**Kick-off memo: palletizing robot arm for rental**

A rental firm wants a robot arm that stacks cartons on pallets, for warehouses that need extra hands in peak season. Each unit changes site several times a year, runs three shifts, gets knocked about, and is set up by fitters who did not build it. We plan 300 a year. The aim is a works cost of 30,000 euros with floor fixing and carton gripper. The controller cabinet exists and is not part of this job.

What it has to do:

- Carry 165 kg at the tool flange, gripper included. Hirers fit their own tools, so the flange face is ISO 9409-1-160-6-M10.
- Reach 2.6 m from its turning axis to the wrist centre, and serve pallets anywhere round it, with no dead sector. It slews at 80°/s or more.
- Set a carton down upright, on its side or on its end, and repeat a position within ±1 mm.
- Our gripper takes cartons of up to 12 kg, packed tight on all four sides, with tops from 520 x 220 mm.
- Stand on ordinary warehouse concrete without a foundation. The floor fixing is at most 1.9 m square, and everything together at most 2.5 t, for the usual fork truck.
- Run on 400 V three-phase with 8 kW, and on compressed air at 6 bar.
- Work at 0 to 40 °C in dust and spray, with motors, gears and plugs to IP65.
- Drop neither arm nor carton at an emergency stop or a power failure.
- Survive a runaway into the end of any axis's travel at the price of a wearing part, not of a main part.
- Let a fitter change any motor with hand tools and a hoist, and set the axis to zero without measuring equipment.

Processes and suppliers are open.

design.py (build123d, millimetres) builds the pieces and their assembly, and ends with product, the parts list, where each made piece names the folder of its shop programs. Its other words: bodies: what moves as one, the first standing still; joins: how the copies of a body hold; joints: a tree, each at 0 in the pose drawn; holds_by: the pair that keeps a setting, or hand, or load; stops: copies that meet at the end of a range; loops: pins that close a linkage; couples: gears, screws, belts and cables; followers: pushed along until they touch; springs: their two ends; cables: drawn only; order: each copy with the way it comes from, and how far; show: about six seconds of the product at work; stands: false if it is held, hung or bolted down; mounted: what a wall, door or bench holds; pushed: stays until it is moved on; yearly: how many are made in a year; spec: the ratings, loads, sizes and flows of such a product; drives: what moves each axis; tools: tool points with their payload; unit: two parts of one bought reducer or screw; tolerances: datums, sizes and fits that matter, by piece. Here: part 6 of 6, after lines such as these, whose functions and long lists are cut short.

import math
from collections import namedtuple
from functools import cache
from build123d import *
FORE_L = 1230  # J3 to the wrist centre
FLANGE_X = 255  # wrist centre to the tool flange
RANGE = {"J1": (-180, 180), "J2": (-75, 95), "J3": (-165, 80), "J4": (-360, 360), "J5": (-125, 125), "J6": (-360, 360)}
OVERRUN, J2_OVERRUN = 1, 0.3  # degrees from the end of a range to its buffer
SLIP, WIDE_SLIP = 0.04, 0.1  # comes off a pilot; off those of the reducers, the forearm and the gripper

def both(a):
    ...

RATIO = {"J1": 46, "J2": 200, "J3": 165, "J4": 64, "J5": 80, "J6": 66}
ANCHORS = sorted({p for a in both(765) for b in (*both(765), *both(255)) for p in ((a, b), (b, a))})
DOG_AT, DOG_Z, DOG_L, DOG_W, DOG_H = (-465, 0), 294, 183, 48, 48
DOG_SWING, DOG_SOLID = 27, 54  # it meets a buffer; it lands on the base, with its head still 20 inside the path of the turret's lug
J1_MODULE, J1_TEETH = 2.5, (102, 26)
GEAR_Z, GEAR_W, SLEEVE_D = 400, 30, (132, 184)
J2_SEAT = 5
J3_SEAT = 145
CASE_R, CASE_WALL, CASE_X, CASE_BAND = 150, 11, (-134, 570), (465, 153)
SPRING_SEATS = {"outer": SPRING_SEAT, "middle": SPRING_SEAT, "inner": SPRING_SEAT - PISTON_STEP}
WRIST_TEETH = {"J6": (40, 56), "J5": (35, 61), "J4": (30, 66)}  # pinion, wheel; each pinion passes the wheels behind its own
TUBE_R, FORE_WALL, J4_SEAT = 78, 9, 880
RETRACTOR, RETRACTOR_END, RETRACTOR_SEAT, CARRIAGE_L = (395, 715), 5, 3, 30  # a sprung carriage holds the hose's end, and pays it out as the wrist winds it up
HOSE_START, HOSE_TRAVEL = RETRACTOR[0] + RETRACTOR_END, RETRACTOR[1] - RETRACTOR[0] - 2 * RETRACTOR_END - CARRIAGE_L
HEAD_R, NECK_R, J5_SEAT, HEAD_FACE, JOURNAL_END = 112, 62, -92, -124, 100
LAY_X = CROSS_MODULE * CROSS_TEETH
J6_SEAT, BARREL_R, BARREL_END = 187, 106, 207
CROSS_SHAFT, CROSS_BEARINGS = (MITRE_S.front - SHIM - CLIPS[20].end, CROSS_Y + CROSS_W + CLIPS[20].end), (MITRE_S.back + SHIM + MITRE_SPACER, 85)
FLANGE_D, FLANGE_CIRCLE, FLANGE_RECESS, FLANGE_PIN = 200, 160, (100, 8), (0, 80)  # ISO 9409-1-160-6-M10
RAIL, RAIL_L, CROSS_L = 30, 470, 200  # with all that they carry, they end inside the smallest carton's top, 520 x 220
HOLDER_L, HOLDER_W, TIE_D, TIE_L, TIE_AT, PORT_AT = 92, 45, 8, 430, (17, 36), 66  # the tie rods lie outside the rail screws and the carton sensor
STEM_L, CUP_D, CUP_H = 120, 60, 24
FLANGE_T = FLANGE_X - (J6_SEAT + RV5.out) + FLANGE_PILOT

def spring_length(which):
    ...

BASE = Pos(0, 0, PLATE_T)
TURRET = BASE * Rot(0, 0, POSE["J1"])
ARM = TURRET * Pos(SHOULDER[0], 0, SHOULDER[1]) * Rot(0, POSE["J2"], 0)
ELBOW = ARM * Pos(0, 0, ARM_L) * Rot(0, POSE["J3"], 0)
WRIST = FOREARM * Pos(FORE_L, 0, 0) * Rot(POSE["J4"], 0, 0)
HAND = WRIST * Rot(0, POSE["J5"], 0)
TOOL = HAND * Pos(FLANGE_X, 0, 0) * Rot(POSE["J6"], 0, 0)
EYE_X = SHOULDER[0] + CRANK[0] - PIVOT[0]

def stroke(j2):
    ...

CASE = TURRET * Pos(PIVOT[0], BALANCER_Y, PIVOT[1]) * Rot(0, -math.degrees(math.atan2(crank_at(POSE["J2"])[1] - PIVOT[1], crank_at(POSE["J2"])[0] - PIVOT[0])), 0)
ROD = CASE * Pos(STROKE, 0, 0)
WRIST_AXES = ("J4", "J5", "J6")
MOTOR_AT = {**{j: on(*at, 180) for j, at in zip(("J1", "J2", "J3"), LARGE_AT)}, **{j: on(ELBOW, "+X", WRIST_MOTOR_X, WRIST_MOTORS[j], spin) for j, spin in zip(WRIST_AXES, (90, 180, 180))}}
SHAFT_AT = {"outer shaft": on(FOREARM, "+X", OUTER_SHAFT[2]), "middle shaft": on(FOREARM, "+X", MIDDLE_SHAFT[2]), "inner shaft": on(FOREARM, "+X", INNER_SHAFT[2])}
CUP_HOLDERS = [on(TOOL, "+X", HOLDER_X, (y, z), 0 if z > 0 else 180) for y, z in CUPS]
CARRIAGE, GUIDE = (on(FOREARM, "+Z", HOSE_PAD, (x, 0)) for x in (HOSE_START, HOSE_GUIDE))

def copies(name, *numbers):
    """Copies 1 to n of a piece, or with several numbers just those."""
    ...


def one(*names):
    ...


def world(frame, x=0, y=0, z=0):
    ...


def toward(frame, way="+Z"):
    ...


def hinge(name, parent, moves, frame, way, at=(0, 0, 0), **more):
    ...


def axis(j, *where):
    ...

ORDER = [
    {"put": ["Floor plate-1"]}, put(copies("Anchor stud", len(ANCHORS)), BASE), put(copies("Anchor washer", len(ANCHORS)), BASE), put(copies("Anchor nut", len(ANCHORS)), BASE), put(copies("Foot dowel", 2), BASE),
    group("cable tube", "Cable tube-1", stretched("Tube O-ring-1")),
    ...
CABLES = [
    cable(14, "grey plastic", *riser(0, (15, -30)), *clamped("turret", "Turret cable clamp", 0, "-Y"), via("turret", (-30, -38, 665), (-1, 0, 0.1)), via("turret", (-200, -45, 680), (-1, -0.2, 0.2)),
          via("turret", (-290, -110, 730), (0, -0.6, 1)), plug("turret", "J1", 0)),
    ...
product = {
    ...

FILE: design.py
    "joints": [  # the wrist's ranges are those of a bare flange; with the gripper the controller keeps J4 and J6 within 180 degrees, and the distributor off the forearm
        axis("J1", "base", "turret", TURRET, "+Z"), axis("J2", "turret", "lower arm", ARM, "+Y", (0, J2_SEAT, 0)), axis("J3", "lower arm", "elbow", ELBOW, "+Y", (0, J3_SEAT, 0)),
        axis("J4", "elbow", "wrist", WRIST, "+X", (J4_SEAT - FORE_L, 0, 0)), axis("J5", "wrist", "hand", HAND, "+Y"), axis("J6", "hand", "tool", TOOL, "+X", (J6_SEAT - FLANGE_X, 0, 0)),
        hinge("J1 gear", "turret", "J1 gear", TURRET, "+Z", (0, 0, GEAR_Z)), hinge("J1 rotor", "turret", "J1 rotor", MOTOR_AT["J1"], "-Z"), hinge("J2 rotor", "turret", "J2 rotor", MOTOR_AT["J2"], "+Z"),
        *(hinge(f"{j} rotor", "elbow", f"{j} rotor", MOTOR_AT[j], "+Z") for j in ("J3", *WRIST_AXES)),
        *(hinge(shaft, "elbow", shaft, place, "+Z") for shaft, place in SHAFT_AT.items()),
        hinge("J5 input", "wrist", "J5 input", WRIST, "+Y", (0, J5_SEAT, 0)), hinge("cross shaft", "wrist", "cross shaft", WRIST, "+Y", (0, CROSS_BEARINGS[1], 0)),
        hinge("lay shaft", "hand", "lay shaft", HAND, "+Y", (LAY_X, CROSS_BEARINGS[1], 0)), hinge("J6 input", "hand", "J6 input", HAND, "+X", (J6_SEAT, 0, 0)),
        hinge("balancer swing", "turret", "balancer", CASE, "+Y", range=[-20, 20]),
        {"name": "balancer stroke", "type": "slide", "on": "balancer", "moves": "rod", "at": world(ROD, CASE_X[1]), "axis": toward(ROD, "+X"), "range": [-2, round(stroke(RANGE["J2"][1] + J2_OVERRUN))]},
        {"name": "hose retractor", "type": "slide", "on": "elbow", "moves": "hose carriage", "at": world(CARRIAGE, CARRIAGE_L / 2), "axis": toward(CARRIAGE, "+X"), "range": [0, HOSE_TRAVEL], "holds_by": "load"},
        hinge("stop dog", "base", "stop dog", BASE, "+Z", (*DOG_AT, DOG_Z), range=list(both(DOG_SWING)))],
    "loops": [{"between": ["rod", "lower arm"], "at": world(ROD, EYE_X), "axis": toward(ROD, "+Y"), "type": "ball"}],
    "stops": [{"joint": "stop dog", "at": at, "between": ["Stop dog-1", f"J1 buffer-{k}"]} for k, at in enumerate(both(DOG_SWING), 1)]
             + [{"joint": "hose retractor", "at": at, "between": one("Retractor carriage", "Retractor rail")} for at in (0, HOSE_TRAVEL)],
    "followers": [{"joint": "stop dog", "between": ["Stop dog-1", "Turret-1"], "pushed": True}],
    "springs": [{"copy": f"{which.capitalize()} spring-1", "from": ["balancer", world(CASE, seat)], "to": ["rod", world(CASE, seat - spring_length(which))]} for which, seat in SPRING_SEATS.items()],
    "couples": [  # the middle shaft also turns with J4, the inner shaft with J4 and J5, and the cross shaft with J5; each is given one driver
        *({"follows": follows, "drive": j, "ratio": RATIO[j], "between": one(f"{j} reducer input", f"{j} reducer carrier"), "unit": True}
          for j, follows in zip(RATIO, ("J1 gear", "J2 rotor", "J3 rotor", "outer shaft", "J5 input", "J6 input"))),
        {"follows": "J1 rotor", "drive": "J1 gear", "ratio": -J1_TEETH[0] / J1_TEETH[1], "between": one("J1 pinion", "Centre gear")},
        {"follows": "middle shaft", "drive": "J5 input", "ratio": -1, "between": copies("J5 mitre gear", 1, 2)},
        {"follows": "lay shaft", "drive": "J6 input", "ratio": -1, "between": copies("J6 mitre gear", 3, 4)},
        {"follows": "cross shaft", "drive": "lay shaft", "ratio": -1, "between": copies("Cross gear", 1, 2)},
        {"follows": "inner shaft", "drive": "cross shaft", "ratio": 1, "between": copies("J6 mitre gear", 1, 2)},
        *({"follows": f"{j} rotor", "drive": shaft, "ratio": -WRIST_TEETH[j][1] / WRIST_TEETH[j][0], "between": one(f"{j} pinion", f"{j} wheel")} for j, shaft in zip(WRIST_AXES, SHAFT_AT))],
    "drives": [{"joint": j, "by": [f"{motor}-{k}", f"{motor} shaft-{k}"], "rated": rated, "peak": peak, "speed": speed, "brake": True, **more} for j, motor, k, rated, peak, speed, more in (
        ("J1", "Large motor", 1, 4500, 11000, 100, {}), ("J2", "Large motor", 2, 5400, 13500, 90, {}), ("J3", "Large motor", 3, 4500, 11000, 109, {}),
        ("J4", "Wrist motor", 1, 1090, 2900, 127, {}), ("J5", "Wrist motor", 2, 800, 2000, 128, {"with": "J4"}), ("J6", "Wrist motor", 3, 410, 1500, 194, {"with": "J5"}))],  # J6's motor turns with J4 too
    "tools": [{"on": "Tool flange-1", "at": world(TOOL), "payload_kg": 165}],
    "tolerances": {
        "Tool flange": {"general": "ISO 2768-mK", "datums": [[0, 90, FLANGE_T], [FLANGE_RECESS[0] / 2, 0, FLANGE_T - 3]],
                        "features": [{"at": [FLANGE_RECESS[0] / 2, 0, FLANGE_T - 3], "size": "H7", "ra": 1.6}, {"at": [*FLANGE_PIN, FLANGE_T - 7], "d": 10, "size": "H7", "position": 0.03}]},
        "Gripper adapter": {"general": "ISO 2768-mK", "datums": [[0, 90, 0], [(FLANGE_RECESS[0] - WIDE_SLIP) / 2, 0, -2]],
                            "features": [{"at": [(FLANGE_RECESS[0] - WIDE_SLIP) / 2, 0, -2], "size": "h7", "ra": 1.6}, {"at": [*FLANGE_PIN, 7], "d": 10, "size": "H7", "position": 0.03}]},
        "together": [["Floor plate", "Base"], ["Tilting housing", "Cheek"], ["Tilting housing", "Bearing liner"]]},  # dowel holes are reamed through both, and the liner is bored once it is shrunk in; the programs finish each alone
    "cables": CABLES,
    "order": ORDER,
    "show": [
        {"move": {"J6": -4}, "seconds": 0.3}, {"move": {"J2": -6, "J3": -22, "J5": 28}, "seconds": 1}, {"move": {"J1": 96, "J2": -8, "J3": -34, "J5": 42, "J6": 90}, "seconds": 1.6}, {"move": {"J2": 25, "J3": -51, "J5": 26}, "seconds": 1},
        {"move": {"J2": -10, "J3": -45, "J5": 55}, "seconds": 0.8}, {"move": {"J1": 48, "J4": 60, "J5": -75, "J6": 45}, "seconds": 1.2}, {"move": {"J1": 0, "J2": 0, "J3": 0, "J4": 0, "J5": 0, "J6": 0}, "seconds": 1.4}],
    "stands": False,
    "mounted": ["Floor plate-1", *copies("Anchor stud", len(ANCHORS))],
    "spec": {"grams": (1240 + 640 + 12) * 1000,
             "volts": 400, "watts": 8000, "ip": 65,  # that of gear rooms, motors and plugs; the base is open below and round the harness
             "flows": [{"of": "air", "bar": 0.8, "in": world(CUP_HOLDERS[0], z=HOLDER_L + STEM_L + 4), "out": world(CUP_HOLDERS[0], 0, -RAIL / 2 - 11, PORT_AT), "bore": 4}]}}  # from a cup to its hose; the 0.8 bar are below the room's pressure
